**Background**

A state agency for vocational training equips its mechatronics workshops through a public framework tender. It needs a modular five-axis robot arm, built from exchangeable joints. Trainees take the arm apart and rebuild it; between courses it loads small machines. It works in guarded cells, so it needs no rating for contact with people.

**Goals**

- Carry 4 kg, with the load's centre up to 100 mm beyond the tool face, and hold it in any pose for as long as the task asks.
- Reach at least 800 mm from the shoulder axis to the tool face.
- Turn at 100°/s or more at base and shoulder, 130°/s at the elbow and 160°/s at the wrist.
- Turn at least 180° each way at base and tool.
- Return to a taught point within 0.2 mm.
- Keep its pose when the power fails.
- Let two trainees exchange any joint in 15 minutes with hand tools, without threading a cable.

**Constraints**

- 300 arms a year, at no more than €20,000 each without the control cabinet.
- The agency's cabinets supply 48 V DC at 15 A (30 A for short peaks), EtherCAT and a two-channel safe stop. Their cables end in an M23 power plug and an eight-pin M12 plug.
- No cable may run outside the arm between its foot and the tool, which needs power and data too.
- The foot bolts to a workbench within 220 x 220 mm.
- No separate module over 8 kg; the whole arm under 35 kg.
- Protection to IP54, against workshop dust and splashes.
- The maker is a medium-sized machinery firm with its own machining, sheet-metal and assembly shops. Its regular suppliers cover castings, forgings, mouldings, extrusions, springs, electronics and surface treatment.

---

**What the stretched arm asks of each joint**

I start with the worst pose: the arm straight out, with 4 kg at its end. I place the elbow axis 381 mm from the shoulder axis, the first wrist axis 445.5 mm further on, and the tool face 72 mm beyond that. The last axis also stands 135 mm to one side of the forearm. The longest reach is therefore 381 + √(517.5² + 135²) = 916 mm.

For the moments I estimate 6.1 kg for the upper arm with the elbow drive, 4.8 kg for the forearm with its drive, and 3.5 kg for the wrist. With the load's centre 100 mm beyond the tool face, the shoulder sees 40 Nm from the load, 28 from the wrist, 31 from the forearm and 13 from the upper arm, about 112 Nm in all. The elbow sees 25 + 15 + 13, about 53 Nm.

One drive size would be simplest for the workshops, but it fails both ways. A drive for 50 Nm can't lift the arm. A drive for the shoulder weighs about 2.7 kg more than a small one; three of those at elbow and wrist add 54 Nm, and 166 Nm is more than the 130 that such a drive can hold. So I take two sizes, two large drives and three small ones.

Repeatability settles the gearing. A planetary gearbox with 3 arcminutes of backlash at the shoulder moves the tool by 0.8 mm, four times the tolerance. Strain wave units have practically no backlash, come hollow, and contain a crossed roller bearing that carries the next link.

- Large: a 1.4 Nm motor through 160:1 at 60% efficiency gives 134 Nm, and the reducer bears 140 Nm on average. I rate the drive at 130 Nm, 200 at peak. At 120°/s the motor turns at 3,200 rpm of the 3,300 it is wound for.
- Small: 0.7 Nm through 120:1 at 65% gives 55 Nm, but the reducer is limited to 51 Nm on average and 70 at peak. At 180°/s the motor turns at 3,600 of 4,000 rpm.

The elbow is thus slightly short. The next reducer up has a Ø90 flange, which doesn't go into the small drive's Ø86 head. It would mean a third family of housings, flanges, rings and motors for one joint, and the price aim speaks against that. I keep the small drive there for now, but the limit on steady work at full stretch stays open.

**One layout, used five times**

Each drive is an L: a port on its side, a turning output on its end. Two coupled drives then have crossing axes with no bracket between them. From the front, the stack is output flange, seal, reducer, motor, brake, end shield, two encoders, drive board and cover. The large drive is 185 mm long, the small one 177.

The reducer's flange and the seal in front of it are the widest items, so only the head needs their diameter: Ø116 on the large drive, over a Ø102 body. The bores step down from the front, so that stator and reducer go in from that end. The housings are milled from 6061. Castings would need tooling for three shapes, and every seat would still have to be machined. The rotor shaft is 42CrMo4, because the small one has only 1.1 mm of wall left under its circlip groove.

A spring-applied brake on each rotor holds 1.2 x 160 = 192 Nm or 0.7 x 120 = 84 Nm, at least 1.5 times the loads above.

**A joint that trainees can open**

Bolted flanges with twelve screws each would mean 24 screws to free a joint in the middle of the arm. I use conical lips drawn together by a split ring with two screws; the same job then takes four. With 7 kN in each M5 screw, 15° flanks and friction of 0.15, the large lips are pressed together with 2π x 7 / (2 tan 23.5°) = 51 kN. The faces alone then hold 51 x 0.15 x 0.0475 = 0.36 kNm. The worst torque, when a power cut drops the brakes at full speed, I estimate at 219 Nm. The small ring, with 3.5 kN in M4 screws, holds about 135 Nm against 106.

A pilot centres the joint, an O-ring on it seals, and one dowel lets it close one way only. Inside, a floating connector mates power, earth and data as the faces meet, so nobody threads a cable.

**Wires through joints that turn**

Slip rings would add wear and cost to five joints that need less than two turns. I run loose leads through a tube on each axis and let them twist between two silicone grips, 149 mm apart in the small drive. At 270° the outermost lead takes up 1.6 mm, and the leads are cut 3 mm long. That allows ±270° at base and tool.

The small rotor's bore is 17 mm and the tube is 16 mm, so the tube has 0.5 mm of air a side. It is pressed into the output flange and runs in a ball bearing at its other end, where it also turns the output encoder. From port to board the leads lie in a ridge along the housing.

**Links and foot**

The links are plain 6061 tube with turned or milled ends, bonded and cross-pinned. Milled one-piece arms would turn most of a long billet into chips, which works against the price aim. The upper tube is Ø90 x 3. At its bored ends, where 2.5 mm of wall is left, 219 Nm gives 15 MPa, so stiffness sets the size: a Ø66 tube would bend 2.6 times as much. The forearm, with half the moment, does use Ø66 x 3.

Two hollow elbows turn the line from joint axis to arm. The second leads back, so the forearm runs only 75 + 74 - 72 - 55 = 22 mm beside the base axis.

The first drive could have had a housing of its own with a foot. I hang a standard one on a bracket instead, with its output upward and its cap 27 mm above the bench. The bracket is a closed wedge of 12 mm milled plates on a 190 mm square foot, with both sockets in a sloping panel at the back. The worst forward moment is 219 Nm from the shoulder plus (25 + 4) kg x 9.81 x 0.10 m from the overhang of arm and load, about 250 Nm. It pulls each rear M8 bolt with 250 / 0.145 / 2 = 0.9 kN.

**Building and servicing it**

The stator is bonded in first. Reducer and rotor follow from the front as one unit, then the seal and the output flange with its tube. Brake, end shield, bearing and encoders go on from behind, then the leads, the drive board and the cover. The finished modules are clamped together from the foot outward. The last coupling is the tool face; an acetal guard shuts in its contacts until a tool is fitted.

Behind its cover, each drive shows its board, leads and encoders. A fault in motor, brake or reducer means exchanging the module.

**Where it stands against the brief**

- 4 kg with its centre 100 mm out: met at the shoulder by torque (112 of 130 Nm); the windings' heat in the closed housing must still be worked out. Missed for steady work at full stretch at the elbow: 53 Nm against 51, the mean that its reducer bears while turning. The arm may pass through that pose within the 70 Nm peak, as long as the cycle's mean stays under 51. Standing still doesn't count toward that mean. Once the elbow has stood still for ten seconds, its drive board is to drop the brake, whose 84 Nm carry the 53 for as long as the task asks and spare the motor; that costs a moment before the next move, and isn't in the model yet. The agency has yet to be asked about the limit; unless it agrees, the elbow needs the next reducer up and a larger head.
- Reach: met, 916 mm against 800.
- Speed: met by the motors' windings, at 120, 150 and 180°/s against 100, 130 and 160.
- Turning range: met, ±270° at base and tool. There are no hard stops; the controller keeps the arm off itself and the bench. Until stops or safe axis limits are added, a controller fault can over-twist the harness.
- Repeatability: to be tested. One step of the 19-bit encoder is 0.01 mm at full reach. Reopening a large coupling can shift the tool by up to 0.1 / 45.5 x 916 = 2 mm through the dowel's play, so points must then be taught again.
- Holding without power: met, 192 and 84 Nm against 112 and 53. A power cut at full speed puts an estimated 106 Nm on small reducers that bear 112 for a moment. That margin is thin and must be tested before release. Weaker brake springs would hardly widen it, since holding the elbow with the same reserve takes 1.5 x 53 = 80 of the 84 Nm. Should the test fail, the elbow needs the larger reducer and the wrist weaker brakes.
- Exchange in 15 minutes: to be tested. The first drive must come off the foot before its cover can be opened.
- Supply: to be tested. Shoulder and elbow together, lifting at full speed, need about 390 + 214 W at the motor shafts, before the windings' losses, of the 720 W available. Those losses, the brakes, boards and tool must be added before release; above 720 W, the controller must slow the joints.
- Power and data at the tool, no outside cable: met, by three power and eight signal contacts in its face.
- Cabinet's plugs: met, by an M23 and an eight-pin M12 socket.
- Safe stop: to be tested. Both channels reach every drive board, where either one cuts the motor and drops the brake.
- Foot: met, 190 x 190 mm within 220 x 220.
- Mass: to be weighed. I budget 25 kg, and all modules added up give 28. A large drive is under 6 kg.
- IP54: to be tested. The seams between the foot's plates have no seal in the model yet and need one first.
- Price: not costed; whether €20,000 is kept must be worked out before release. Two drive sizes, tube links and housings without casting tools serve it.

With no torque sensors, the arm must stay behind its guard.

design.py (build123d, millimetres) builds the pieces and their assembly, and ends with product, the parts list, where each made piece names the folder of its shop programs. Its other words: bodies: what moves as one, the first standing still; joins: how the copies of a body hold; joints: a tree, each at 0 in the pose drawn; couples: gears, screws, belts and cables; cables: drawn only; order: each copy with the way it comes from, and how far; show: about six seconds of the product at work; stands: false if it is held, hung or bolted down; mounted: what a wall, door or bench holds; yearly: how many are made in a year; spec: the ratings, loads, sizes and flows of such a product; drives: what moves each axis; tools: tool points with their payload. Part 1 of 2:

FILE: design.py
"""Five-axis modular robot arm: two large and three small drive modules, two elbows and two tubes, joined by clamp rings."""

from collections import defaultdict
from functools import cache
from math import acos, ceil, cos, degrees, hypot, radians, sin, sqrt, tan
from types import SimpleNamespace as Sizes

from build123d import *


# ---------------------------------------------------------------- sizes

# Metric screws: pitch, tap drill, clearance hole, counterbore, head diameter
THREAD = {
    2.5: Sizes(pitch=0.45, core=2.05, free=2.9, bore=5, head=4.5),
    3: Sizes(pitch=0.5, core=2.5, free=3.4, bore=6, head=5.5),
    4: Sizes(pitch=0.7, core=3.3, free=4.5, bore=7.5, head=7),
    5: Sizes(pitch=0.8, core=4.2, free=5.5, bore=9, head=8.5),
    6: Sizes(pitch=1, core=5, free=6.6, bore=11, head=10),
    8: Sizes(pitch=1.25, core=6.8, free=9, bore=15, head=13),
}
LEAD_IN = 0.5
SLIP = 0.04  # off the diameter of a pilot in its H7 bore
BOND = 0.05  # glue gap on a diameter
BEVEL = 0.8  # on the rings' rims and the drives' heads
BLEND = 6.5  # between port and body, and inside the elbows
TAPER_R = 15  # where a drive's body swells toward its head
ANODISE_UM = 10

# The two module sizes. A coupling's origin is its mating plane, with the male side below it.
LARGE = Sizes(
    name="Large", head_d=116, body_d=102, ridge=73, ridge_r=24, taper=(0, 24), out=75, end=-110,
    end_ridge=68, slim=1, edge=9, cover_m=3, cover_pcd=91, cover_screw=30,
    ring_d=120, ring_w=25, lug_r=66, ring_m=5, ring_screw=20, ring_screw_r=60.5,
    neck_d=100, lip_d=110, lip_t=4, pilot_d=80, dowel_d=5, dowel_pcd=91,  # coupling under the ring
    board_d=72, board_pcd=64, way_d=56, seal_d=112, seal_w=6,
    gear_d=110, gear_t=9, gear_pcd=102, gear_m=4, gear_screw=16, gear_body=90, gear_depth=27.5, gear_out=21, gear_in=33.5,
    out_d=76, out_pcd=57, out_screw=12, in_d=46, in_pcd=40, in_m=3, gear_shaft=35, gear_bore=29, ratio=160,
    stator_d=85, stack=13, coil=5.5, gap_d=63, rotor_bore=51, slots=18, poles=20, bore_d=82, recess_d=96,
    shaft_bore=25, brake_seat=33, flats=31, brake_d=76, brake_pcd=66,
    bearing=(30, 42, 7), spring=(35, 41.6, 0.5, 2, 4), clip=(29, 1.5, 2.3),
    encoder_d=44, cavity_d=95, shield_pcd=88, slot_w=14, channel_x=60, standoff=17,
    elbow_z=74, collar=60, arm_d=90, lid=(85, 59), lid_rim=5, lid_h=22, lid_screws=(71, 21, 53.5), lid_m=3,
    hollow=(84, 98, 30),
)
SMALL = Sizes(
    name="Small", head_d=86, body_d=80, ridge=51, ridge_r=16, taper=(14, 26), out=72, end=-105,
    end_ridge=50, slim=0.5, edge=6, cover_m=2.5, cover_pcd=72, cover_screw=25,
    ring_d=90, ring_w=20, lug_r=50.5, ring_m=4, ring_screw=16, ring_screw_r=45.5,
    neck_d=74, lip_d=82, lip_t=3.5, pilot_d=60, dowel_d=4, dowel_pcd=67,  # coupling under the ring
    board_d=52, board_pcd=45, way_d=38, seal_d=82, seal_w=5,
    gear_d=80, gear_t=7, gear_pcd=74, gear_m=3, gear_screw=12, gear_body=64, gear_depth=28.5, gear_out=20, gear_in=35.5,
    out_d=54, out_pcd=40, out_screw=10, in_d=34, in_pcd=28, in_m=2.5, gear_shaft=24, gear_bore=19, ratio=120,
    stator_d=60, stack=14, coil=4, gap_d=44, rotor_bore=36, slots=12, poles=14, bore_d=58, recess_d=74,
    shaft_bore=17, brake_seat=22, flats=20.6, brake_d=56, brake_pcd=46,
    bearing=(20, 32, 7), spring=(26.4, 31.6, 0.4, 1.6, 3), clip=(19.2, 1.2, 1.75),
    encoder_d=38, cavity_d=75, shield_pcd=66, slot_w=12, channel_x=41, standoff=12,
    elbow_z=55, collar=46, arm_d=66, lid=(62, 43.5), lid_rim=4, lid_h=16, lid_screws=(52, 15.5, 39), lid_m=2.5,
    hollow=(58, 68, 20),
)

# Housings: the drive's size, the port's size, the port's distance from the axis, and the bowl's radius and rounding
LARGE_HOUSING = Sizes(name="Large housing", drive=LARGE, port=LARGE, reach=90, bowl_r=56, bowl_round=38)
STEP_HOUSING = Sizes(name="Step housing", drive=SMALL, port=LARGE, reach=65, bowl_r=56, bowl_round=28)
SMALL_HOUSING = Sizes(name="Small housing", drive=SMALL, port=SMALL, reach=63, bowl_r=42, bowl_round=32)

# Couplings
FLANK = 15
SPIGOT = 6
O_RING_CORD, O_RING_Z, O_RING_GROOVE = 1.5, 3, (2, 1.15)
NEST, RELIEF = -1, -7.5  # the male side's board seat, and the room under it
BOARD_T, MATED, MATED_PLAY = 1.6, 9.5, 0.8
LEDGE = NEST + 2 * BOARD_T + MATED  # the female side's board seat
BOARD_M, BOARD_SCREW = 2.5, 6
DOWEL_L, DOWEL_IN, DOWEL_FIT, DOWEL_PLAY = 12, 6, 0.02, 0.1  # its hole is reamed under on the male side, and over on the female
DOWEL_OUT = DOWEL_L - DOWEL_IN + 1
CONTACTS, CONTACTS_X = (7, 31, 7), -12.5  # socket of the blind-mate connector, beside the harness
POWER_PINS = [(CONTACTS_X, y) for y in (-10, -6, -2)]
BUS_PINS = [(CONTACTS_X + x, y) for y in (4, 6, 8, 10) for x in (1, -1)]
GUIDE_PINS = [(CONTACTS_X, y) for y in (-13.5, 13.5)]
# Places, diameter, depth in the socket and taper. The pilot centres first, then the guides draw the floating socket in, then the contacts meet.
PINS = ((GUIDE_PINS, 2, 4, 0.5), (POWER_PINS, 2, 3, 0.3), (BUS_PINS, 0.6, 2.5, 0.2))
RING_GAP, RING_GRIP, LUG_W = 1, 8, 10

# The harness is of loose, fine-stranded FEP leads. Each runs straight from its pad on a coupling board through the cable tube
PAD_ROW, POWER_D, PAIR_D, PHASE_D, CORD_D, PHASE_PITCH, PAIR_PITCH = 3, 2.2, 1.6, 1.8, 1.5, 3.5, 2
SUPPLY = Sizes(d=POWER_D, finish="red plastic", pad=(0, -PAD_ROW))
RETURN = Sizes(d=POWER_D, finish="black plastic", pad=(-PHASE_PITCH, -PAD_ROW))
EARTH = Sizes(d=POWER_D, finish="#9ac820 plastic", pad=(PHASE_PITCH, -PAD_ROW))
PAIRS = [Sizes(d=PAIR_D, finish="#2fa8b0 plastic", pad=((k - 1.5) * PAIR_PITCH, PAD_ROW)) for k in range(4)]
LEADS = (SUPPLY, RETURN, EARTH, *PAIRS)
BEND = 3.08  # a lead's bend radius, in diameters
SLACK = (18, 45)  # height and half length of the waves in which a link's spare lead lies
LEAD_HOLE = 1.8  # in a coupling board, for a power lead or its header's pin
GRIP_SEAT, GRIP_T, GRIP_SQUEEZE = 15, 3, 1  # the silicone plugs that hold the leads at both ends of their twist
GRIP_KEY, KEY_SQUEEZE = (20, 3), 0.4  # two ears keep a grip from turning: their keyway's length and width
GUARD_D, GUARD_SKIRT_D, GUARD_WALL = 65, 62.5, 1.5  # the skirt passes inside the dowel, and the rim is for the fingers


def connector(name, sold_as, pitch, size, high, mated, deep, slim=0, colour="yellow"):
    return Sizes(name=name, sold_as=sold_as, pitch=pitch, size=size, high=high, mated=mated, deep=deep, slim=slim, colour=colour)


def jst_gh(name, poles):
    return connector(name, f"JST GH, {poles} poles, 1 A", 1.25, (3.25 + 1.25 * poles, 4.25), 4.05, 7.3, 2.5, 2, "white")


# Keyed board connectors
XT30 = connector("XT30", "XT30, 2 poles, 15 A, 30 A peak", 5, (10.2, 5.2), 9, 15.5, 5)
MR30 = connector("MR30", "MR30, 3 poles, 15 A, 30 A peak", PHASE_PITCH, (11.9, 5.2), 9, 15.5, 5)
PHD8 = connector("PHD8", "JST PHD, 2 x 4 poles, 3 A", PAIR_PITCH, (9.9, 5), 6.5, 8.8, 4.5, 0, "white")
GH2, GH3, GH4, GH8 = (jst_gh(f"GH{poles}", poles) for poles in (2, 3, 4, 8))
HEADER_WALL, HEADER_KEY = 0.6, 1
# Crimp ring terminals: hole, ring, thickness, from the screw to the sleeve, the sleeve's length and diameter
LUGS = {3: (3.2, 5.7, 0.75, 5, 10, 4.3), 4: (4.3, 8.5, 0.8, 7.8, 10.5, 4.9)}

# Along a drive's axis, from where its port's axis crosses it
REAR = -51  # seam of housing and cover
FLANGE_T, FLANGE_WEB = 14, 6
SHIM = 0.15  # friction shim under a flange, which then holds six times the rated torque
GEAR_SCREWS, GEAR_START, IN_SCREWS, IN_SCREW, IN_PILOT = 12, 15, 6, 10, 3
CHANNEL_TOP, RECESS_END, STATOR_SHOULDER = -5, -40, 3
BRAKE_L, DISC = 20, (-31, -28.5)
SHIELD_FRONT, SHIELD_BACK, SHIELD_START, SHIELD_PLAY = -45, -56, 63, 0.1
ENCODER_L, READER_T, READER_W, READER_Y, READER_GAP, SPACER_L = 8, 4, 20, 6.5, 0.3, 7
READER_SCREW, SET_SCREW_Z = 20, 5.5
MOTOR_RING = SHIELD_BACK - 2  # front face of the motor's encoder ring
OUTPUT_RING = MOTOR_RING - ENCODER_L - 1
# The cable tube is pressed into the output flange and runs in a ball bearing right behind its encoder ring; it doesn't touch the rotor
TUBE_D, TUBE_BORE, TUBE_FIT, TUBE_FLAT, TUBE_SEAT = 16, 12.5, 0.04, (0.3, 4), -5
TUBE_HUB, GRIP_HUB, GRIP_LIP = 22, 18, 13
TUBE_BEARING, TUBE_SLIP, SPIDER_FIT = (15, 21, 4), 0.01, 0.01
TUBE_END = OUTPUT_RING - ENCODER_L - 0.5 - TUBE_BEARING[2]
SPIDER_POST, SPIDER_HUB, SPIDER_ARM, SPIDER_ROOT = 25, 25, 7, 4.5
SPIDER_Z = SHIELD_BACK - SPIDER_POST
SPIDER_BACK = SPIDER_Z - GRIP_T
STANDOFF_PCD, STANDOFF_START, STUD, LONG_STUD = 53, 33, 6, 8
DRIVE_BOARD = (35, 45.5, 11.5)  # radius, ridge and the ridge's radius
COVER_START = 45
COVER_FLOOR, FLOOR_R, LOBE_R, CORNER_R, NOTCH_R = 4, 3, 4, 6.5, 10
CAP_D, CAP_T, LENS_D, LENS_FLANGE, LIGHT_PIPE = 65, 2, 14, (17, 1), 6
PAD, PAD_AT = (14, 22, 4), (18, -3)
# Headers on the drive board: kind, place and turn. They stand round its rim, where fingers reach them once the cover is off
SOCKETS = Sizes(
    power_in=(XT30, (12, 26.3), 0), power_out=(XT30, (0.5, 30.2), 0), motor=(MR30, (29.5, -0.7), 90),
    bus_in=(GH8, (38.5, 0), 90), bus_out=(GH8, (0, -29), 180), brake=(GH2, (21.5, -16.4), 180), thermistor=(GH3, (29.5, -12), 90),
    motor_encoder=(GH4, (-28.5, 6), 90), output_encoder=(GH4, (-28.5, -6), 90),
)
SUPPLY_WAY = ((33, 11), (22.5, 20.5))  # between a standoff and the cover's boss

# Links
UPPER_ARM, FOREARM = 316, 326  # shoulder axis to the elbow drive's port; coupling to coupling
ARM_WALL, ARM_SPIGOT, ARM_BOND, SPIGOT_WALL, HOLLOW_FLOOR = 3, 25, 0.2, 3.5, 22
ARM_SKIM = 1  # a tube's ends are bored this much over its drawn bore
ARM_PIN_D, ARM_PIN_L, ARM_PIN_AT = 4, 8, ARM_SPIGOT / 2  # a cross pin clocks and locks each bonded joint
UPPER_COLLAR, FOOT_COLLAR, HEAD_COLLAR, COLLAR_R = 29, 22, 14, 2.5
FOREARM_PIN, FOREARM_TWIST = 180, -90  # where the forearm's cross pins stand, and how far its head is turned
LID_GRIP, LID_SCREW, LID_WALL, LID_HOLLOW = 3, 8, 3, 0.8

# Base. Its origin lies on the bench, under the middle of the upright's face.
PORT_Z = 137
FOOT_L, FOOT_W, FOOT_T, FOOT_R = 190, 190, 12, 6
BOLT_M, BOLT_X, BOLT_Y, BOLT_L, BOLT_SINK = 8, (-40, -145), 83, 20, 4
BENCH_Z = BOLT_L + BOLT_SINK - FOOT_T  # the bolts reach this far into the bench
WEDGE_W, UPRIGHT_T, UPRIGHT_TOP, UPRIGHT_R, SIDE_T = 140, 12, 197, 12, 12
SLOPE, SLOPE_TOP, SIDE_TIP = 44, 180, 1
PANEL_T, PANEL_L, PANEL_GAP = 3, 235.5, 0.4
PANEL_SCREWS = (25, 110, 195)  # down the slope
POWER_AT, BUS_AT, BLANK_AT = (147, -25), (172, 25), (205, 0)
EARTH_AT, EARTH_SCREW = (-35, 80), 6  # inside the upright
POWER_HOLE, POWER_PITCH, BUS_HOLE = 20, 19.8, 16.2  # M23 flange socket, M12 socket with an M16 neck
BASE_BORE, BASE_PILOT = 20, (40, 3)
UPRIGHT_SCREWS, UPRIGHT_DOWELS = (-45, 0, 45), (-22, 22)
SIDE_SCREWS_X, SIDE_SCREWS_Z = (-65, -135), (40, 95, 140)
BASE_M, BASE_GRIP, SIDE_GRIP, BASE_SCREW = 6, 5.5, 6.5, 16
POWER_CABLE, BUS_CABLE, CABLE_LOOP = 10, 6, 33
STRAP_W, STRAP_T, STRAP_AT, STRAP_LEAN = 20, 3, (-108, -114, 26), 40
FOOT_POCKET, SIDE_POCKET, SIDE_RIM, POCKET_R = (140, 104, 9), 9, 17, 7

POSE = (-33, 39.5, 80, 56, 0)

UP, DOWN = (Align.CENTER, Align.CENTER, Align.MIN), (Align.CENTER, Align.CENTER, Align.MAX)
FLIP = Rot(180, 0, 0)

for s in (LARGE, SMALL):
    s.shoulder = s.ring_w / 2 + 0.5  # from the mating plane to the body beside the ring
    s.lip_root = s.lip_t + (s.lip_d - s.neck_d) / 2 * tan(radians(FLANK))
    s.front = s.out - s.ring_w / 2 - 1
    s.seat = s.out - FLANGE_T - s.gear_out
    s.input = s.seat - s.gear_in
    s.stack_z = s.input - 2 - s.stack
    s.hub_z = s.slot_floor = s.stack_z - 2
    s.bearing_z = SHIELD_BACK + s.bearing[2]
    s.board_z = SPIDER_BACK - s.standoff
    s.cover_grip = s.cover_screw - 2 * s.cover_m
    s.reader_x = -(s.encoder_d / 2 + 7)
    s.spigot_d = s.arm_d - 2 * ARM_WALL + ARM_SKIM - ARM_BOND
    s.spigot_bore = s.arm_d - 2 * ARM_WALL - 2 * SPIGOT_WALL
READER_GRIP = READER_SCREW - SPACER_L - 2 * READER_T
UPPER_TUBE_L = UPPER_ARM - LARGE.collar - UPPER_COLLAR
FORE_TUBE_L = FOREARM - FOOT_COLLAR - HEAD_COLLAR
SIDE_Y = (WEDGE_W - SIDE_T) / 2
SIDE_TOP = SLOPE_TOP - PANEL_T / cos(radians(SLOPE))
SIDE_L = (SIDE_TOP - FOOT_T - SIDE_TIP) / tan(radians(SLOPE))
# The panel's underside: x runs down the slope, z out of it
ON_SLOPE = Pos(-UPRIGHT_T, 0, SIDE_TOP) * Rot(0, -SLOPE, 0) * Rot(0, 0, 180)


# ---------------------------------------------------------------- helpers


def polar(r, angle):
    return r * cos(radians(angle)), r * sin(radians(angle))


def bolt_circle(pcd, count, start=0):
    return [polar(pcd / 2, start + k * 360 / count) for k in range(count)]


def broken(points):
    """The points of a turned profile; a third number is a chamfer at that corner."""
    out = []
    for k, (r, z, *size) in enumerate(points):
        for other in (points[k - 1], points[(k + 1) % len(points)]) if size else ():
            share = size[0] / hypot(other[0] - r, other[1] - z)
            out.append((r + (other[0] - r) * share, z + (other[1] - z) * share))
        if not size:
            out.append((r, z))
    return out


def section(points, plane=Plane.XZ):
    with BuildSketch(plane) as sketch:
        with BuildLine():
            Polyline(*broken(points), close=True)
        make_face()
    return sketch.sketch


def band(inner, outer, z0, z1):
    return section([(inner / 2, z0), (outer / 2, z0), (outer / 2, z1), (inner / 2, z1)])


def at(plane, points):
    return [plane.location * Pos(*p) for p in points]


def bore(d, depth):
    Cylinder(d / 2, depth, align=DOWN, mode=Mode.SUBTRACT)


def tap_depths(m, grip):
    """Depth of thread and of tap drill for a screw that goes in by grip."""
    thread = round(2 * (grip + 2 * THREAD[m].pitch) + 0.49) / 2
    return thread, thread + round(4 * THREAD[m].pitch + 0.49) / 2


def tapped(m, grip):
    thread, drill = tap_depths(m, grip)
    bore(m, thread)
    bore(THREAD[m].core, drill)


def reamed(d, depth):
    bore(d, depth)
    bore(round(d - 0.2, 1), depth + 0.5)


def counterbored(m, depth, through):
    bore(THREAD[m].bore, depth)
    bore(THREAD[m].free, through)


def pear(r, ridge, ridge_r):
    """A drive's section: round, and drawn out toward the port to hold the cable way."""
    centre = ridge - ridge_r
    angle = degrees(acos((r - ridge_r) / centre))
    (ax, ay), (bx, by) = polar(r, angle), polar(ridge_r, angle)
    with BuildSketch() as sketch:
        with BuildLine():
            ThreePointArc((ax, ay), (-r, 0), (ax, -ay))
            Line((ax, -ay), (centre + bx, -by))
            ThreePointArc((centre + bx, -by), (ridge, 0), (centre + bx, by))
            Line((centre + bx, by), (ax, ay))
        make_face()
    return sketch.sketch


# ---------------------------------------------------------------- module coupling


def male_outside(s):
    """From the root of the lip to the end of the spigot."""
    pilot, (width, depth) = (s.pilot_d - SLIP) / 2, O_RING_GROOVE
    groove = [(pilot, O_RING_Z - width / 2), (pilot - depth, O_RING_Z - width / 2), (pilot - depth, O_RING_Z + width / 2), (pilot, O_RING_Z + width / 2)]
    return [(s.neck_d / 2, -s.lip_root), (s.lip_d / 2, -s.lip_t), (s.lip_d / 2, 0, LEAD_IN), (pilot, 0), *groove, (pilot, SPIGOT, LEAD_IN)]


def male_inside(s):
    nest = s.board_d / 2 + 0.5
    return [(nest, SPIGOT, LEAD_IN), (nest, NEST), (s.way_d / 2, NEST)]


def female_outside(s):
    return [(s.lip_d / 2, 0, LEAD_IN), (s.lip_d / 2, s.lip_t), (s.neck_d / 2, s.lip_root), (s.neck_d / 2, s.shoulder)]


def female_inside(s):
    """From the board's ledge to the mouth."""
    return [(s.way_d / 2, LEDGE), (s.pilot_d / 2, LEDGE), (s.pilot_d / 2, 1.4), (s.pilot_d / 2 + LEAD_IN, 0)]


def dowel_holes(s):
    """One dowel, so that the contacts meet one way only."""
    return bolt_circle(s.dowel_pcd, 1, 180)


def board_holes(s):
    return bolt_circle(s.board_pcd, 3)


def drill_male(s, plane=Plane.XY):
    with Locations(at(plane, dowel_holes(s))):
        reamed(s.dowel_d - DOWEL_FIT, DOWEL_IN)
    with Locations(at(plane.offset(NEST), board_holes(s))):
        tapped(BOARD_M, BOARD_SCREW - BOARD_T)


def drill_female(s, plane=Plane.XY):
    face = Plane(plane.location * FLIP)
    with Locations(at(face, dowel_holes(s))):
        reamed(s.dowel_d + DOWEL_PLAY, DOWEL_OUT)
    with Locations(at(face.offset(-LEDGE), board_holes(s))):
        tapped(BOARD_M, BOARD_SCREW - BOARD_T)


def ring_inside(s):
    """The ring's bore, with the vee that draws two lips together."""
    inner, floor, half = s.neck_d / 2 + 0.5, s.lip_d / 2 + 0.5, s.ring_w / 2
    flank = lambda r: s.lip_t + (s.lip_d / 2 - r) * tan(radians(FLANK))
    return [(inner, half, LEAD_IN), (inner, flank(inner)), (floor, flank(floor)), (floor, -flank(floor)), (inner, -flank(inner)), (inner, -half, LEAD_IN)]


def make_ring_half(s):
    r, half, top = s.ring_d / 2, s.ring_w / 2, s.ring_d / 2 + 1
    foot = polar(r, degrees(acos(r / hypot(s.lug_r, LUG_W)) + acos(s.lug_r / hypot(s.lug_r, LUG_W))))
    with BuildPart() as ring:
        with BuildSketch():
            with BuildLine():
                Polyline((-foot[0], foot[1]), (-s.lug_r, LUG_W), (-s.lug_r, -LUG_W), (s.lug_r, -LUG_W), (s.lug_r, LUG_W), foot)
                ThreePointArc(foot, (0, r), (-foot[0], foot[1]))
            make_face()
        extrude(amount=half, both=True)
        chamfer(ring.edges().filter_by(Plane.XY), BEVEL)
        split(bisect_by=Plane.XZ.offset(-RING_GAP / 2), keep=Keep.BOTTOM)
        revolve(section([(0, half + 1), (r, half), *ring_inside(s), (r, -half), (0, -half - 1)]), Axis.Z, mode=Mode.SUBTRACT)
        with Locations(Pos(s.ring_screw_r, top, 0) * Rot(-90, 0, 0)):
            counterbored(s.ring_m, top - RING_GAP / 2 - RING_GRIP, top)
        with Locations(Pos(-s.ring_screw_r, top, 0) * Rot(-90, 0, 0)):
            bore(s.ring_m, top)
    return ring.part


def make_coupling_board(s):
    with BuildPart() as board:
        Cylinder(s.board_d / 2, BOARD_T, align=UP)
        with Locations(board_holes(s)):
            Hole(1.35)
        with Locations(POWER_PINS):
            Hole(1)
        with Locations([lead.pad for lead in (SUPPLY, RETURN, EARTH)]):
            Hole(LEAD_HOLE / 2)
    return board.part


def grip_outline():
    """Each row of leads lies in a slot that is open to the rim, so that the grip goes onto a finished harness from the side."""
    with BuildSketch() as sketch:
        Circle((GRIP_SEAT + GRIP_SQUEEZE) / 2)
        SlotOverall(*(size + KEY_SQUEEZE for size in GRIP_KEY))
        for lead, way in ((RETURN, 1), (PAIRS[-1], -1)):
            SlotCenterPoint((way * GRIP_SEAT / 2, lead.pad[1]), lead.pad, lead.d, mode=Mode.SUBTRACT)
    return sketch.sketch


def make_grip():
    """As cut; the bore that it is pushed into closes its slots on the leads."""
    with BuildPart() as grip:
        extrude(grip_outline(), GRIP_T)
    return grip.part


def grip_keyway(z):
    with BuildSketch(Plane.XY.offset(z), mode=Mode.PRIVATE) as keyway:
        SlotOverall(*GRIP_KEY)
    return keyway.sketch


def guard_profile():
    inner, skirt, floor = SMALL.pilot_d / 2, GUARD_SKIRT_D / 2, NEST + BOARD_T + CONTACTS[2] + 0.5
    return [(0, floor), (inner, floor), *female_inside(SMALL)[-2:], (skirt, 0), (skirt, floor), (GUARD_D / 2, floor), (GUARD_D / 2, floor + GUARD_WALL, LEAD_IN), (0, floor + GUARD_WALL)]


def make_guard():
    """Shuts the contacts of the open tool coupling in. The pilot's O-ring holds and seals it, and it is pulled off for a tool"""
    with BuildPart() as guard:
        revolve(section(guard_profile()), Axis.Z)
    return guard.part


# ---------------------------------------------------------------- drive housing and cover


def port_plane(h):
    """The port's coupling: z points into the housing."""
    return Plane(Pos(h.reach, 0, 0) * Rot(0, -90, 0))


@cache
def housing_skin(name):
    """Head, taper, ridged body and port bowl, run on past the faces that end them."""
    h = next(x for x in (LARGE_HOUSING, STEP_HOUSING, SMALL_HOUSING) if x.name == name)
    s, rim, low, high = h.drive, h.reach - h.port.shoulder, -90, 95
    back = rim - h.bowl_round
    with BuildPart() as skin:
        with BuildSketch(Plane.XZ) as half:
            add(section([(0, low), (s.body_d / 2, low), (s.body_d / 2, s.taper[0]), (s.head_d / 2, s.taper[1]), (s.head_d / 2, high), (0, high)], Plane.XY))
            fillet([v for v in half.vertices() if abs(v.Y - s.taper[0]) < 0.01], TAPER_R)
        revolve(axis=Axis.Z)
        extrude(Plane.XY.offset(low) * pear(s.body_d / 2, s.ridge, s.ridge_r), sum(s.taper) / 2 + 4 - low)
        body = skin.part
        with BuildSketch():
            with BuildLine():
                Polyline((back, h.bowl_r - h.bowl_round), (back, 0), (rim + 30, 0), (rim + 30, h.bowl_r), (rim, h.bowl_r))
                RadiusArc((back, h.bowl_r - h.bowl_round), (rim, h.bowl_r), h.bowl_round)
            make_face()
        bowl = revolve(axis=Axis.X, mode=Mode.PRIVATE).rotate(Axis.X, 90)
        add(bowl)
        fillet(new_edges(body, bowl, combined=skin.part), BLEND)
    return skin.part


def housing_inside(s):
    """Seal seat, room for the reducer's flange, its pilot, the stator's seat, the brake's room and the end shield's seat."""
    sealed, room, floor = s.front - s.seal_w, s.gear_d / 2 + 0.25, s.seat - s.gear_depth - 1
    stator, recess = (s.stator_d + BOND) / 2, s.stack_z - STATOR_SHOULDER
    return [(s.seal_d / 2, s.front, LEAD_IN), (s.seal_d / 2, sealed), (room, sealed), (room, s.seat), (s.gear_body / 2, s.seat, LEAD_IN), (s.gear_body / 2, floor),
            (stator, floor, LEAD_IN), (stator, s.stack_z), (s.bore_d / 2, s.stack_z),
            (s.bore_d / 2, recess), (s.recess_d / 2, recess), (s.recess_d / 2, RECESS_END), (s.bore_d / 2, RECESS_END), (s.bore_d / 2, REAR, LEAD_IN)]


def port_floor(s):
    return s.gear_body / 2 + 3


def turned_bevel(s):
    r, past = s.head_d / 2, 0.3
    return [(r - BEVEL - 1, s.front + 1), (r + past, s.front - BEVEL - past), (r + 3, s.front - BEVEL - past), (r + 3, s.front + 1)]


def gear_holes(s):
    return bolt_circle(s.gear_pcd, GEAR_SCREWS, GEAR_START)


def shield_holes(s):
    return bolt_circle(s.shield_pcd, 4, SHIELD_START)


def cover_holes(s):
    return bolt_circle(s.cover_pcd, 4, COVER_START)


def make_housing(h):
    s, c, port = h.drive, h.port, port_plane(h)
    rim, deep, past = h.reach - c.shoulder, h.reach - port_floor(s), s.head_d / 2 - 1
    with BuildPart() as housing:
        add(housing_skin(h.name))
        with Locations((rim, 0, REAR)):
            Box(200, 200, s.front - REAR, align=(Align.MAX, Align.CENTER, Align.MIN), mode=Mode.INTERSECT)
        if s is c:
            chamfer(housing.faces().sort_by(Axis.Z)[-1].edges(), BEVEL)
        else:  # the large port's blend runs up to the small head's edge, and the bevel is turned through it
            revolve(section(turned_bevel(s)), Axis.Z, mode=Mode.SUBTRACT)
        add(revolve(section([(0, 0), *female_outside(c), (0, c.shoulder)]), Axis.Z, mode=Mode.PRIVATE).moved(port.location))
        revolve(section([(past, s.front), *housing_inside(s), (s.bore_d / 2 + 1, REAR), (s.bore_d / 2 + 1, REAR - 1), (0, REAR - 1), (0, s.front + 1), (past, s.front + 1)]), Axis.Z, mode=Mode.SUBTRACT)
        add(revolve(section([(0, 0), (0, deep), (c.way_d / 2, deep), *female_inside(c)]), Axis.Z, mode=Mode.PRIVATE).moved(port.location), mode=Mode.SUBTRACT)
        with BuildSketch(Plane.XY.offset(REAR)):  # cable way along the ridge
            SlotCenterPoint((s.channel_x / 2, 0), (s.channel_x, 0), s.slot_w)
        extrude(amount=s.slot_floor - REAR, mode=Mode.SUBTRACT)
        with Locations(Pos(s.channel_x, 0, REAR) * FLIP):
            bore(s.slot_w - 1, CHANNEL_TOP - REAR)
        with Locations(at(Plane.XY.offset(s.seat), gear_holes(s))):
            tapped(s.gear_m, s.gear_screw - s.gear_t)
        with Locations([Pos(x, y, REAR) * FLIP for x, y in shield_holes(s)]):
            tapped(3, 5)
        with Locations([Pos(x, y, REAR) * FLIP for x, y in cover_holes(s)]):
            tapped(s.cover_m, s.cover_screw - s.cover_grip)
        drill_female(c, port)
    return housing.part


def cover_skin(s):
    """Nearly straight sides, and a rounded shoulder down to the cap."""
    rows = [(REAR, s.body_d / 2, s.ridge), (s.end, s.body_d / 2 - s.slim, s.end_ridge)]
    with BuildPart() as skin:
        loft([Plane.XY.offset(z) * pear(r, ridge, s.ridge_r) for z, r, ridge in rows], ruled=True)
        fillet(skin.edges().group_by(Axis.Z)[0], s.edge)
    return skin.part


def cover_cavity(s):
    with BuildSketch() as sketch:
        add(pear(s.cavity_d / 2, s.end_ridge - 2.5, s.ridge_r - 2.5))
        with Locations(cover_holes(s)):
            Circle(LOBE_R, mode=Mode.SUBTRACT)
        offset(amount=-CORNER_R)
        offset(amount=CORNER_R)
    return sketch.sketch


def make_cover(s):
    with BuildPart() as cavity:
        extrude(Plane.XY.offset(REAR) * cover_cavity(s), s.end + COVER_FLOOR - REAR, dir=(0, 0, 1))
        fillet(cavity.edges().group_by(Axis.Z)[0], FLOOR_R)
    with BuildPart() as cover:
        add(cover_skin(s))
        add(cavity.part, mode=Mode.SUBTRACT)
        with Locations(Pos(0, 0, s.end) * FLIP):
            bore(CAP_D + 0.3, CAP_T)
            bore(LENS_FLANGE[0] + 0.1, CAP_T + LENS_FLANGE[1])
            bore(LIGHT_PIPE + 0.5, COVER_FLOOR)
        with Locations([Pos(x, y, s.end) * FLIP for x, y in cover_holes(s)]):
            counterbored(s.cover_m, REAR - s.end - s.cover_grip, REAR - s.end)
    return cover.part


def make_cap():
    with BuildPart() as cap:
        Cylinder(CAP_D / 2, CAP_T, align=UP)
        Hole(LENS_D / 2 + 0.15)
    return cap.part


def lens_profile():
    flange, pipe = CAP_T + LENS_FLANGE[1], COVER_FLOOR + 0.5
    return [(0, -0.5), (LENS_D / 2, -0.5, LEAD_IN), (LENS_D / 2, CAP_T), (LENS_FLANGE[0] / 2, CAP_T), (LENS_FLANGE[0] / 2, flange), (LIGHT_PIPE / 2, flange), (LIGHT_PIPE / 2, pipe, 0.3), (0, pipe)]


def make_lens():
    with BuildPart() as lens:
        revolve(section(lens_profile()), Axis.Z)
    return lens.part


# ---------------------------------------------------------------- inside a drive


def flange_back(s):
    """From the cable tube's seat over the reducer's pilot to the end of the skirt on which the seal runs."""
    tube, skirt, under = TUBE_D / 2, s.front - s.seal_w - 1 - s.out, -FLANGE_T - 2
    pilot, inner = s.out_d / 2, s.gear_body / 2 + 1
    return [(GRIP_LIP / 2, TUBE_SEAT), (tube, TUBE_SEAT), (tube, SHIM - FLANGE_T, LEAD_IN), (pilot, SHIM - FLANGE_T), (pilot, under, LEAD_IN), (inner, under), (inner, skirt), (s.neck_d / 2, skirt, 0.8)]


def output_flange_profile(s):
    floor, top = NEST - GRIP_T, NEST - 1
    hub = [(TUBE_HUB / 2, RELIEF), (TUBE_HUB / 2, floor), (GRIP_HUB / 2, floor), (GRIP_HUB / 2, top), (GRIP_SEAT / 2, top, LEAD_IN), (GRIP_SEAT / 2, floor), (GRIP_LIP / 2, floor)]
    return [*flange_back(s), *male_outside(s), *male_inside(s), (s.way_d / 2, RELIEF), *hub]


def output_holes(s):
    return bolt_circle(s.out_pcd, GEAR_SCREWS, GEAR_START)


def make_output_flange(s):
    with BuildPart() as flange:
        revolve(section(output_flange_profile(s)), Axis.Z)
        extrude(grip_keyway(NEST - GRIP_T), GRIP_T, mode=Mode.SUBTRACT)
        with Locations(output_holes(s)):
            counterbored(s.gear_m, FLANGE_T - FLANGE_WEB, FLANGE_T)
        drill_male(s)
    return flange.part


def rotor_shaft_profile(s):
    front, inner, seat = s.input + IN_PILOT, s.shaft_bore / 2, s.bearing[0] / 2 + 0.005
    hub, groove, width, end = (s.rotor_bore - 0.03) / 2, s.clip[0] / 2, s.clip[1] + 0.1, MOTOR_RING - ENCODER_L
    ring = s.bearing[0] / 2 - 0.01
    return [(inner, end, LEAD_IN), (ring, end, LEAD_IN), (ring, SHIELD_BACK - width), (groove, SHIELD_BACK - width), (groove, SHIELD_BACK), (seat, SHIELD_BACK), (seat, s.bearing_z),
            (s.brake_seat / 2, s.bearing_z, 0.3), (s.brake_seat / 2, s.hub_z), (hub, s.hub_z, LEAD_IN), (hub, s.input), (s.rotor_bore / 2 + 1.5, s.input), (s.rotor_bore / 2 + 1.5, front, 0.3),
            (s.in_d / 2, front, LEAD_IN), (s.in_d / 2, s.input), (inner, s.input, LEAD_IN)]


def input_holes(s):
    return bolt_circle(s.in_pcd, IN_SCREWS)


def make_rotor_shaft(s):
    with BuildPart() as shaft:
        revolve(section(rotor_shaft_profile(s)), Axis.Z)
        with Locations([Pos(x, y, s.hub_z) * FLIP for x, y in input_holes(s)]):
            counterbored(s.in_m, s.input - FLANGE_WEB - s.hub_z, s.input - s.hub_z)
        with PolarLocations(s.flats / 2, 2, 90):  # two flats drive the brake disc
            with Locations((0, 0, s.bearing_z)):
                Box(5, 30, SHIELD_FRONT + BRAKE_L - s.bearing_z, align=(Align.MIN, Align.CENTER, Align.MIN), mode=Mode.SUBTRACT)
    return shaft.part


def cable_tube_profile(s):
    inner, seat, outer, front = TUBE_BORE / 2, (TUBE_BEARING[0] - TUBE_SLIP) / 2, (TUBE_D + TUBE_FIT) / 2, s.out + TUBE_SEAT
    return [(inner, TUBE_END, LEAD_IN), (seat, TUBE_END, 0.3), (seat, OUTPUT_RING), (outer, OUTPUT_RING), (outer, front, LEAD_IN), (inner, front, LEAD_IN)]


def make_cable_tube(s):
    with BuildPart() as tube:
        revolve(section(cable_tube_profile(s)), Axis.Z)
        with Locations((TUBE_BEARING[0] / 2 - TUBE_FLAT[0], 0, OUTPUT_RING - SET_SCREW_Z)):  # the encoder ring's set screw keys on this flat, and need only be snug
            Box(2, TUBE_D, TUBE_FLAT[1], align=(Align.MIN, Align.CENTER, Align.CENTER), mode=Mode.SUBTRACT)
    return tube.part


def spider_outline():
    with BuildSketch() as sketch:
        Circle(SPIDER_HUB / 2)
        for end in standoff_holes()[:2]:
            SlotCenterPoint((0, 0), end, SPIDER_ARM)
        fillet([v for v in sketch.vertices() if hypot(v.X, v.Y) < SPIDER_HUB and abs(v.Y) > 0.01], SPIDER_ROOT)
    return sketch.sketch


def spider_inside():
    """The bearing's seat, a shoulder for its outer ring alone, a lip, and the harness grip's seat."""
    _, outer, width = TUBE_BEARING
    seat, shoulder, lip = (outer - SPIDER_FIT) / 2, outer / 2 - 0.8, TUBE_END - 0.5
    return [(seat, TUBE_END + width, 0.3), (seat, TUBE_END), (shoulder, TUBE_END), (shoulder, lip), (GRIP_LIP / 2, lip), (GRIP_LIP / 2, SPIDER_Z), (GRIP_SEAT / 2, SPIDER_Z), (GRIP_SEAT / 2, SPIDER_BACK, LEAD_IN)]


def make_spider():
    """Carries the cable tube's bearing and the fixed end of the twisting harness."""
    front, past = TUBE_END + TUBE_BEARING[2], SPIDER_HUB / 2 - 1
    with BuildPart() as spider:
        extrude(Plane.XY.offset(SPIDER_BACK) * spider_outline(), GRIP_T, dir=(0, 0, 1))
        with Locations((0, 0, SPIDER_Z)):
            Cylinder(SPIDER_HUB / 2, front - SPIDER_Z, align=UP)
            with Locations(standoff_holes()):
                bore(THREAD[3].free, GRIP_T)
        revolve(section([(0, front + 1), (past, front), *spider_inside(), (past, SPIDER_BACK), (0, SPIDER_BACK - 1)]), Axis.Z, mode=Mode.SUBTRACT)
        extrude(grip_keyway(SPIDER_BACK), GRIP_T, mode=Mode.SUBTRACT)
    return spider.part


def shield_profile(s):
    outer, spigot, seat, lip = s.cavity_d / 2 - 0.1, (s.bore_d - SHIELD_PLAY) / 2, s.bearing[1] / 2, s.spring[0] / 2
    spring = s.bearing_z + s.spring[3]
    return [(seat, SHIELD_BACK, LEAD_IN), (outer, SHIELD_BACK, LEAD_IN), (outer, REAR), (spigot, REAR), (spigot, SHIELD_FRONT, LEAD_IN), (lip, SHIELD_FRONT), (lip, spring), (seat, spring)]


def brake_holes(s):
    return bolt_circle(s.brake_pcd, 4)


def standoff_holes():
    return bolt_circle(STANDOFF_PCD, 4, STANDOFF_START)


def reader_holes(s):
    return [(s.reader_x, y) for y in (-READER_Y, READER_Y)]


def notches(s):
    """Centres of the round notches that clear the cover's screw bosses."""
    return bolt_circle(s.cover_pcd + 2 * (NOTCH_R - LOBE_R - 0.5), 4, COVER_START)


def shield_notches(s):
    """Room for the cables and for the cover's screw bosses."""
    with BuildSketch() as sketch:
        with Locations((s.bore_d / 2 + 0.5, 0)):
            RectangleRounded(30, s.slot_w + 2, 3.5, align=(Align.MIN, Align.CENTER))
        with Locations(notches(s)):
            Circle(NOTCH_R)
    return sketch.sketch


def make_shield(s):
    thick = SHIELD_FRONT - SHIELD_BACK
    with BuildPart() as shield:
        revolve(section(shield_profile(s)), Axis.Z)
        extrude(Plane.XY.offset(SHIELD_BACK) * shield_notches(s), thick, dir=(0, 0, 1), mode=Mode.SUBTRACT)
        back = lambda points: [Pos(x, y, SHIELD_BACK) * FLIP for x, y in points]
        with Locations(back(shield_holes(s))):
            bore(THREAD[3].free, thick)
        with Locations(back(brake_holes(s))):
            counterbored(3, 4, thick)
        with Locations(back(standoff_holes())):
            tapped(3, STUD)
        with Locations(back(reader_holes(s))):
            tapped(2.5, READER_GRIP)
    return shield.part


def pole(socket, k):
    """The place k pitches from the middle of a header."""
    c, (x, y), angle = socket
    dx, dy = polar(k * c.pitch, angle)
    return x + dx, y + dy


def make_drive_board():
    with BuildPart() as board:
        extrude(pear(*DRIVE_BOARD), BOARD_T, dir=(0, 0, 1))
        with Locations(standoff_holes()):
            Hole(1.6)
        with Locations(notches(SMALL)):
            Hole(NOTCH_R)
        with Locations([pole(socket, k) for socket in (SOCKETS.power_in, SOCKETS.power_out) for k in (-0.5, 0.5)] + [pole(SOCKETS.motor, k) for k in (-1, 0, 1)]):
            Hole(0.9)
    return board.part


def make_thermal_pad():
    with BuildPart() as pad:
        with BuildSketch():
            RectangleRounded(*PAD[:2], 3)
        extrude(amount=PAD[2])
    return pad.part


# ---------------------------------------------------------------- links


def lid_plane(s):
    return Plane(Pos(0, 0, s.elbow_z) * Rot(0, -45, 0))


def elbow_end(s):
    """Where the tube or the next coupling meets the elbow: z points along the arm."""
    return Plane(Pos(s.collar + (0 if s is LARGE else s.shoulder), 0, s.elbow_z) * Rot(0, 90, 0))


def lid_holes(s):
    x, y, side = s.lid_screws
    return [(x, y), (0, side), (-x, y), (-x, -y), (0, -side), (x, -y)]


def elbow_skin(s):
    """Two crossing legs, cut at 45 degrees and run on past their ends."""
    with BuildPart() as skin:
        with Locations((0, 0, s.elbow_z)):
            Cylinder(s.head_d / 2, 260, rotation=(0, 0, 180))
            Cylinder(s.head_d / 2, 260, rotation=(0, 90, 180))
        split(bisect_by=lid_plane(s), keep=Keep.BOTTOM)
        fillet([e for e in skin.edges() if all(abs((e @ t).X + (e @ t).Z - s.elbow_z) < 0.01 for t in (0.3, 0.5))], BLEND)
    return skin.part


def tube_spigot(s, z, way):
    """The outside of the spigot that is bonded into an arm tube."""
    return [(s.spigot_d / 2, z), (s.spigot_d / 2, z + way * ARM_SPIGOT, 1)]


def cross_pin(s, z, angle=0):
    """Where a cross pin enters an arm tube; z points out of the tube."""
    return Rot(0, 0, angle) * Pos(s.arm_d / 2, 0, z) * Rot(0, 90, 0)


def collar_edge(s, piece, z):
    return [e for e in piece.edges().filter_by(GeomType.CIRCLE) if abs(e.radius - s.head_d / 2) + abs(e.arc_center.Z - z) < 0.01]


def elbow_end_profile(s):
    """From the outside of the collar to the floor of the hollow."""
    if s is LARGE:
        return [*tube_spigot(s, 0, 1), (s.spigot_bore / 2, ARM_SPIGOT, LEAD_IN), (s.spigot_bore / 2, -10)]
    return [(s.neck_d / 2, -s.shoulder), *male_outside(s), *male_inside(s), (s.way_d / 2, -s.shoulder - 10)]


def make_elbow(s):
    end, profile = elbow_end(s), elbow_end_profile(s)
    inner = next(k for k, p in enumerate(profile) if p[1] == max(q[1] for q in profile)) + 1
    with BuildPart() as elbow:
        add(elbow_skin(s))
        with Locations((s.collar, 0, s.shoulder)):
            Box(200, 200, 200, align=(Align.MAX, Align.CENTER, Align.MIN), mode=Mode.INTERSECT)
        revolve(section([(0, 0), *female_outside(s), (0, s.shoulder)]), Axis.Z)
        revolve(section([(0, 0), (0, HOLLOW_FLOOR), (s.way_d / 2, HOLLOW_FLOOR), *female_inside(s)]), Axis.Z, mode=Mode.SUBTRACT)
        root, top, deep = profile[0][1], profile[inner][1], profile[-1][1]
        add(revolve(section([(0, root), *profile[:inner], (0, top)]), Axis.Z, mode=Mode.PRIVATE).moved(end.location))
        add(revolve(section([(profile[inner][0] + 1, top), *profile[inner:], (0, deep), (0, top + 1), (profile[inner][0] + 1, top + 1)]), Axis.Z, mode=Mode.PRIVATE).moved(end.location), mode=Mode.SUBTRACT)
        for floor in (Plane.XY.offset(HOLLOW_FLOOR), Plane(Pos(s.collar - 8, 0, s.elbow_z) * Rot(0, -90, 0))):  # hollow of each leg
            with BuildSketch(floor):
                RectangleRounded(*s.hollow)
            extrude(amount=2 * s.head_d, mode=Mode.SUBTRACT)
        with Locations(at(lid_plane(s), lid_holes(s))):
            tapped(s.lid_m, LID_SCREW - LID_GRIP)
        drill_female(s)
        if s is SMALL:
            drill_male(s, end)
        else:
            with Locations(end.location * cross_pin(s, ARM_PIN_AT)):
                bore(ARM_PIN_D - DOWEL_FIT, ARM_PIN_L)
    return elbow.part


def dome(s, share, rim, height):
    """An oval dome over the given share of the lid's outline: an arc across it, swung along it."""
    (a, b), rise = (share * size for size in s.lid), height - rim
    along, across = ((half**2 + rise**2) / (2 * rise) for half in (a, b))
    edge = height - across + sqrt(across**2 - (b + 1) ** 2)
    axis = Axis((0, 0, height - along), (0, 1, 0))
    with BuildPart() as vault:
        with BuildSketch(Plane.YZ, mode=Mode.PRIVATE) as arch:
            with BuildLine():
                ThreePointArc((-b - 1, edge), (0, height), (b + 1, edge))
                Polyline((b + 1, edge), (b + 1, -10), (-b - 1, -10), (-b - 1, edge))
            make_face()
        revolve(arch.sketch.rotate(axis, -45), axis, 90)
        with BuildSketch():
            Ellipse(a, b)
        extrude(amount=height + 1, mode=Mode.INTERSECT)
    return vault.part


def make_lid(s):
    outside, inside = dome(s, 1, s.lid_rim, s.lid_h), dome(s, LID_HOLLOW, -0.5, s.lid_h - LID_WALL)
    with BuildPart() as lid:
        add(outside)
        add(inside, mode=Mode.SUBTRACT)
        with Locations(at(Plane.XY.offset(s.lid_h), lid_holes(s))):
            counterbored(s.lid_m, s.lid_h - LID_GRIP, s.lid_h)
    return lid.part


def arm_tube_profile(s, length):
    inner, outer, seat, deep = s.arm_d / 2 - ARM_WALL, s.arm_d / 2, (s.spigot_d + ARM_BOND) / 2, ARM_SPIGOT + 1
    return [(seat, 0, LEAD_IN), (outer, 0, 0.3), (outer, length, 0.3), (seat, length, LEAD_IN), (seat, length - deep), (inner, length - deep), (inner, deep), (seat, deep)]


def make_arm_tube(s, length):
    with BuildPart() as tube:
        revolve(section(arm_tube_profile(s, length)), Axis.Z)
        with Locations(cross_pin(s, ARM_PIN_AT), cross_pin(s, length - ARM_PIN_AT)):
            bore(ARM_PIN_D + DOWEL_FIT, ARM_PIN_L)
    return tube.part


def tube_head_profile(s, collar):
    """The male end of an arm tube."""
    end, hollow = -collar - ARM_SPIGOT, s.spigot_bore / 2
    return [(hollow, -FLANGE_T), (hollow, end, LEAD_IN), *tube_spigot(s, -collar, -1)[::-1], (s.head_d / 2, -collar), (s.head_d / 2, -s.shoulder, LEAD_IN), (s.neck_d / 2, -s.shoulder),
            *male_outside(s), *male_inside(s), (s.way_d / 2, -FLANGE_T)]


def make_tube_head(s, collar, pin_angle=0):
    with BuildPart() as head:
        revolve(section(tube_head_profile(s, collar)), Axis.Z)
        fillet(collar_edge(s, head, -collar), COLLAR_R)
        with Locations(cross_pin(s, -collar - ARM_PIN_AT, pin_angle)):
            bore(ARM_PIN_D - DOWEL_FIT, ARM_PIN_L)
        drill_male(s)
    return head.part


def tube_foot_profile(s):
    """The female end of the forearm tube."""
    end, hollow = FOOT_COLLAR + ARM_SPIGOT, s.spigot_bore / 2
    return [*female_outside(s), (s.head_d / 2, s.shoulder, LEAD_IN), (s.head_d / 2, FOOT_COLLAR), *tube_spigot(s, FOOT_COLLAR, 1), (hollow, end, LEAD_IN), (hollow, HOLLOW_FLOOR), (s.way_d / 2, HOLLOW_FLOOR), *female_inside(s)]


def make_tube_foot(s):
    with BuildPart() as foot:
        revolve(section(tube_foot_profile(s)), Axis.Z)
        fillet(collar_edge(s, foot, FOOT_COLLAR), COLLAR_R)
        with Locations(cross_pin(s, FOOT_COLLAR + ARM_PIN_AT, FOREARM_PIN)):
            bore(ARM_PIN_D - DOWEL_FIT, ARM_PIN_L)
        drill_female(s)
    return foot.part


# ---------------------------------------------------------------- base

BOLTS = [(x, y) for x in BOLT_X for y in (-BOLT_Y, BOLT_Y)]
FOOT_SCREWS = [(-UPRIGHT_T / 2, y) for y in UPRIGHT_SCREWS] + [(x, y) for x in SIDE_SCREWS_X for y in (-SIDE_Y, SIDE_Y)]
FOOT_DOWELS = [(-UPRIGHT_T / 2, y) for y in UPRIGHT_DOWELS]
UPRIGHT_HOLES = [(y, z) for y in (-SIDE_Y, SIDE_Y) for z in SIDE_SCREWS_Z]
PANEL_HOLES = [(x, y) for x in PANEL_SCREWS for y in (-SIDE_Y, SIDE_Y)]
POWER_SCREWS = [(POWER_AT[0] + x, -POWER_AT[1] + y) for x, y in bolt_circle(POWER_PITCH * sqrt(2), 4, 45)]
ON_EARTH = Pos(-UPRIGHT_T, *EARTH_AT) * Rot(0, -90, 0)
BASE_PORT = Pos(LARGE.shoulder, 0, PORT_Z) * Rot(0, 90, 0) * Rot(0, 0, 180)


def foot_pocket():
    with BuildSketch() as pocket:
        with Locations((-UPRIGHT_T - 8, 0)):
            RectangleRounded(*FOOT_POCKET[:2], POCKET_R, align=(Align.MAX, Align.CENTER))
    return pocket.sketch


def make_foot():
    with BuildPart() as foot:
        with BuildSketch():
            RectangleRounded(FOOT_L, FOOT_W, FOOT_R, align=(Align.MAX, Align.CENTER))
        extrude(amount=FOOT_T)
        extrude(Plane.XY.offset(FOOT_T) * foot_pocket(), -FOOT_POCKET[2], mode=Mode.SUBTRACT)
        with Locations(at(Plane.XY.offset(FOOT_T), BOLTS)):
            counterbored(BOLT_M, BOLT_SINK, FOOT_T)
        with Locations([Pos(x, y) * FLIP for x, y in FOOT_SCREWS]):
            counterbored(BASE_M, FOOT_T - BASE_GRIP, FOOT_T)
        with Locations(at(Plane.XY.offset(FOOT_T), FOOT_DOWELS)):
            reamed(LARGE.dowel_d - DOWEL_FIT, DOWEL_IN)
    return foot.part

def make_upright():
    face = Plane.YZ
    with BuildPart() as upright:
        with BuildSketch(face) as outline:
            with Locations((0, FOOT_T)):
                Rectangle(WEDGE_W, UPRIGHT_TOP - FOOT_T, align=(Align.CENTER, Align.MIN))
            fillet(outline.vertices().group_by(Axis.Y)[-1], UPRIGHT_R)
        extrude(amount=-UPRIGHT_T)
        with Locations(at(face, [(0, PORT_Z)])):
            bore(BASE_PILOT[0], UPRIGHT_T)
        with Locations(at(face, [(y, PORT_Z + z) for y, z in output_holes(LARGE)])):
            bore(LARGE.gear_m, UPRIGHT_T)
        with Locations(at(face, UPRIGHT_HOLES)):
            counterbored(5, UPRIGHT_T - SIDE_GRIP, UPRIGHT_T)
        with Locations([Pos(-UPRIGHT_T / 2, y, FOOT_T) * FLIP for y in UPRIGHT_SCREWS]):
            tapped(BASE_M, BASE_SCREW - BASE_GRIP)
        with Locations([Pos(x, y, FOOT_T) * FLIP for x, y in FOOT_DOWELS]):
            reamed(LARGE.dowel_d + DOWEL_PLAY, DOWEL_OUT)
        with Locations(ON_EARTH):
            tapped(4, EARTH_SCREW - LUGS[4][2])
    return upright.part


def side_outline():
    return [(-UPRIGHT_T, FOOT_T), (-UPRIGHT_T, SIDE_TOP), (-UPRIGHT_T - SIDE_L, FOOT_T + SIDE_TIP), (-UPRIGHT_T - SIDE_L, FOOT_T)]


def side_pocket():
    with BuildSketch() as pocket:
        add(section(side_outline(), Plane.XY))
        offset(amount=-SIDE_RIM - POCKET_R)
        offset(amount=POCKET_R)
    return pocket.sketch


def make_side_plate(inward):
    """inward: the way along y in which its pocket opens."""
    with BuildPart() as side:
        extrude(section(side_outline()), SIDE_T / 2, both=True)
        extrude(Plane.XZ.offset(-inward * SIDE_T / 2) * side_pocket(), SIDE_POCKET, dir=(0, -inward, 0), mode=Mode.SUBTRACT)
        with Locations([Pos(x, 0, FOOT_T) * FLIP for x in SIDE_SCREWS_X]):
            tapped(BASE_M, BASE_SCREW - BASE_GRIP)
        with Locations([Pos(-UPRIGHT_T, 0, z) * Rot(0, 90, 0) for z in SIDE_SCREWS_Z]):
            tapped(5, BASE_SCREW - SIDE_GRIP)
        with Locations([ON_SLOPE * Pos(x, 0) for x in PANEL_SCREWS]):
            tapped(4, 10 - PANEL_T)
    return side.part


def make_panel():
    with BuildPart() as panel:
        with BuildSketch():
            with Locations((PANEL_GAP, 0)):
                RectangleRounded(PANEL_L - PANEL_GAP, WEDGE_W, 2, align=(Align.MIN, Align.CENTER))
        extrude(amount=PANEL_T)
        with Locations(PANEL_HOLES):
            Hole(THREAD[4].free / 2)
        with Locations((POWER_AT[0], -POWER_AT[1])):
            Hole(POWER_HOLE / 2 + 0.15)
        with Locations((BUS_AT[0], -BUS_AT[1]), BLANK_AT):
            Hole(BUS_HOLE / 2)
        with Locations(POWER_SCREWS):
            Hole(2.5 / 2)
    return panel.part


def base_flange_profile():
    s, (pilot, length), back = LARGE, BASE_PILOT, SHIM - LARGE.shoulder
    pilot = (pilot - SLIP) / 2
    return [(BASE_BORE / 2, back - length, LEAD_IN), (pilot, back - length, LEAD_IN), (pilot, back), (s.neck_d / 2, back, LEAD_IN), *male_outside(s), *male_inside(s), (s.way_d / 2, RELIEF), (BASE_BORE / 2, RELIEF, LEAD_IN)]


def make_base_flange():
    with BuildPart() as flange:
        revolve(section(base_flange_profile()), Axis.Z)
        with Locations(output_holes(LARGE)):
            counterbored(LARGE.gear_m, FLANGE_T - FLANGE_WEB, LARGE.shoulder)
        drill_male(LARGE)
    return flange.part


# ---------------------------------------------------------------- bought parts


def make_cap_screw(m, length):
    with BuildPart() as screw:
        revolve(section([(0, -length), (m / 2, -length, 0.12 * m), (m / 2, 0), (THREAD[m].head / 2, 0), (THREAD[m].head / 2, m, 0.09 * m), (0, m)]), Axis.Z)
        with BuildSketch(Plane.XY.offset(m)):
            RegularPolygon(0.4 * m, 6, major_radius=False)
        extrude(amount=-0.55 * m, mode=Mode.SUBTRACT)
    return screw.part


def make_button_screw(m, length):
    with BuildPart() as screw:
        revolve(section([(0, -length), (m / 2, -length, 0.12 * m), (m / 2, 0), (0.95 * m, 0), (0.95 * m, 0.1 * m), (0.75 * m, 0.37 * m), (0.42 * m, 0.55 * m), (0, 0.55 * m)]), Axis.Z)
        with BuildSketch(Plane.XY.offset(0.55 * m)):
            RegularPolygon(0.32 * m, 6, major_radius=False)
        extrude(amount=-0.35 * m, mode=Mode.SUBTRACT)
    return screw.part


def make_set_screw(length):
    with BuildPart() as screw:
        revolve(section([(0, -length), (1.5, -length, 0.36), (1.5, 0), (0, 0)]), Axis.Z)
        with BuildSketch():
            RegularPolygon(0.75, 6, major_radius=False)
        extrude(amount=-1.5, mode=Mode.SUBTRACT)
    return screw.part


def make_dowel(d, length=DOWEL_L):
    with BuildPart() as pin:
        revolve(section([(0, 0), (d / 2, 0, 0.4), (d / 2, length, 0.4), (0, length)]), Axis.Z)
    return pin.part


def make_o_ring(s):
    with BuildPart() as ring:
        Torus((s.pilot_d - O_RING_CORD) / 2, O_RING_CORD / 2)
    return ring.part


def make_reducer_case(s):
    top, body = s.gear_out - 3, (s.gear_body - SLIP) / 2
    with BuildPart() as case:
        revolve(section([(s.gear_shaft / 2 + 0.45, -s.gear_depth), (body, -s.gear_depth, 0.8), (body, 0), (s.gear_d / 2, 0), (s.gear_d / 2, s.gear_t), (body, s.gear_t), (body, top, 0.8),
                         (s.out_d / 2 + 0.45, top), (s.out_d / 2 + 0.45, 2), (s.gear_shaft / 2 + 0.45, 2)]), Axis.Z)
        with Locations(gear_holes(s)):
            Hole(THREAD[s.gear_m].free / 2)
    return case.part


def make_reducer_output(s):
    with BuildPart() as output:
        inner, outer = s.gear_shaft / 2 + 0.45, (s.out_d - SLIP) / 2
        revolve(section([(inner, 2.3), (outer, 2.3), (outer, s.gear_out, LEAD_IN), (inner, s.gear_out)]), Axis.Z)
        with Locations(at(Plane.XY.offset(s.gear_out), output_holes(s))):
            bore(s.gear_m, 2 * s.gear_m)
    return output.part


def make_reducer_input(s):
    inner, collar = s.gear_bore / 2, -s.gear_depth - 0.4
    with BuildPart() as shaft:
        revolve(section([(inner, -s.gear_in), ((s.in_d - SLIP) / 2, -s.gear_in, 0.3), ((s.in_d - SLIP) / 2, collar), (s.gear_shaft / 2, collar), (s.gear_shaft / 2, s.gear_out - 1), (inner, s.gear_out - 1)]), Axis.Z)
        with Locations([Pos(x, y, -s.gear_in) * FLIP for x, y in input_holes(s)]):
            bore(s.in_m, 5)
    return shaft.part


def make_stator(s):
    with BuildPart() as stack:
        revolve(band(s.gap_d, s.stator_d, 0, s.stack), Axis.Z)
        with PolarLocations(s.gap_d / 2, s.slots):
            Box(2.4, 1.2, s.stack, align=UP, mode=Mode.SUBTRACT)
    return stack.part


def make_windings(s):
    inner, outer = s.gap_d / 2 + 1.3, s.stator_d / 2 - 2.2
    with BuildPart() as windings:
        for z, way in ((0, -1), (s.stack, 1)):
            revolve(section([(inner, z), (outer, z), (outer, z + way * s.coil, 1.2), (inner, z + way * s.coil, 1.2)]), Axis.Z)
            with Locations((0, 0, z + way * s.coil)):
                with PolarLocations((inner + outer) / 2, s.slots, 180 / s.slots):
                    Box(outer - inner + 2, 1, 1.5 * s.coil, mode=Mode.SUBTRACT)
    return windings.part


def make_magnet_ring(s):
    with BuildPart() as rotor:
        revolve(band(s.rotor_bore, s.gap_d - 1.2, -2, s.stack + 2), Axis.Z)
        with PolarLocations(s.gap_d / 2 - 0.6, s.poles):
            Box(3, 0.5, 3 * s.stack, mode=Mode.SUBTRACT)
    return rotor.part


def make_brake(s):
    """Coil, springs, armature and pressure plate."""
    inner, outer, disc, front = s.brake_seat / 2 + 4.5, s.brake_d / 2, s.brake_pcd / 2 - 2.5, SHIELD_FRONT + BRAKE_L
    with BuildPart() as brake:
        revolve(section([(inner, SHIELD_FRONT), (outer, SHIELD_FRONT, LEAD_IN), (outer, front, LEAD_IN), (inner, front), (inner, DISC[1] + 0.1), (disc + 0.5, DISC[1] + 0.1), (disc + 0.5, DISC[0] - 0.1), (inner, DISC[0] - 0.1)]), Axis.Z)
        revolve(band(s.brake_d - 3, s.brake_d + 1, DISC[0] - 3.4, DISC[0] - 3.1), Axis.Z, mode=Mode.SUBTRACT)
        with Locations([Pos(x, y, SHIELD_FRONT) * FLIP for x, y in brake_holes(s)]):
            bore(3, 7)
    return brake.part


def make_brake_disc(s):
    hub, disc, back, front = s.brake_seat / 2 + 4, s.brake_pcd / 2 - 2.5, DISC[0] - 7, DISC[1] + 2.5
    with BuildPart() as rotor:
        revolve(section([(0, back), (hub, back), (hub, DISC[0]), (disc, DISC[0]), (disc, DISC[1]), (hub, DISC[1]), (hub, front), (0, front)]), Axis.Z)
        with BuildSketch(Plane.XY.offset(back)):
            Circle((s.brake_seat + SLIP) / 2)
            Rectangle(2 * s.brake_seat, s.flats + SLIP, mode=Mode.INTERSECT)
        extrude(amount=front - back, mode=Mode.SUBTRACT)
    return rotor.part


def make_bearing_outer(d, outer, width):
    """With balls, cage and seals."""
    wall, mid = (outer - d) / 6, width / 2
    r, rim, ball = d / 2 + wall + 0.1, outer / 2 - wall, 0.6 * wall
    with BuildPart() as ring:
        revolve(section([(outer / 2, 0, 0.3), (outer / 2, width, 0.3), (rim, width), (rim, width - 0.4), (r, width - 0.4), (r, mid + ball), (r - 0.4 * wall, mid),
                         (r, mid - ball), (r, 0.4), (rim, 0.4), (rim, 0)]), Axis.Z)
    return ring.part


def make_bearing_inner(d, outer, width):
    wall, mid = (outer - d) / 6, width / 2
    r, ball = d / 2 + wall + 0.08, 0.6 * wall
    with BuildPart() as ring:
        revolve(section([(d / 2, 0, 0.3), (r, 0), (r, mid - ball), (r - 0.4 * wall, mid), (r, mid + ball), (r, width), (d / 2, width, 0.3)]), Axis.Z)
    return ring.part
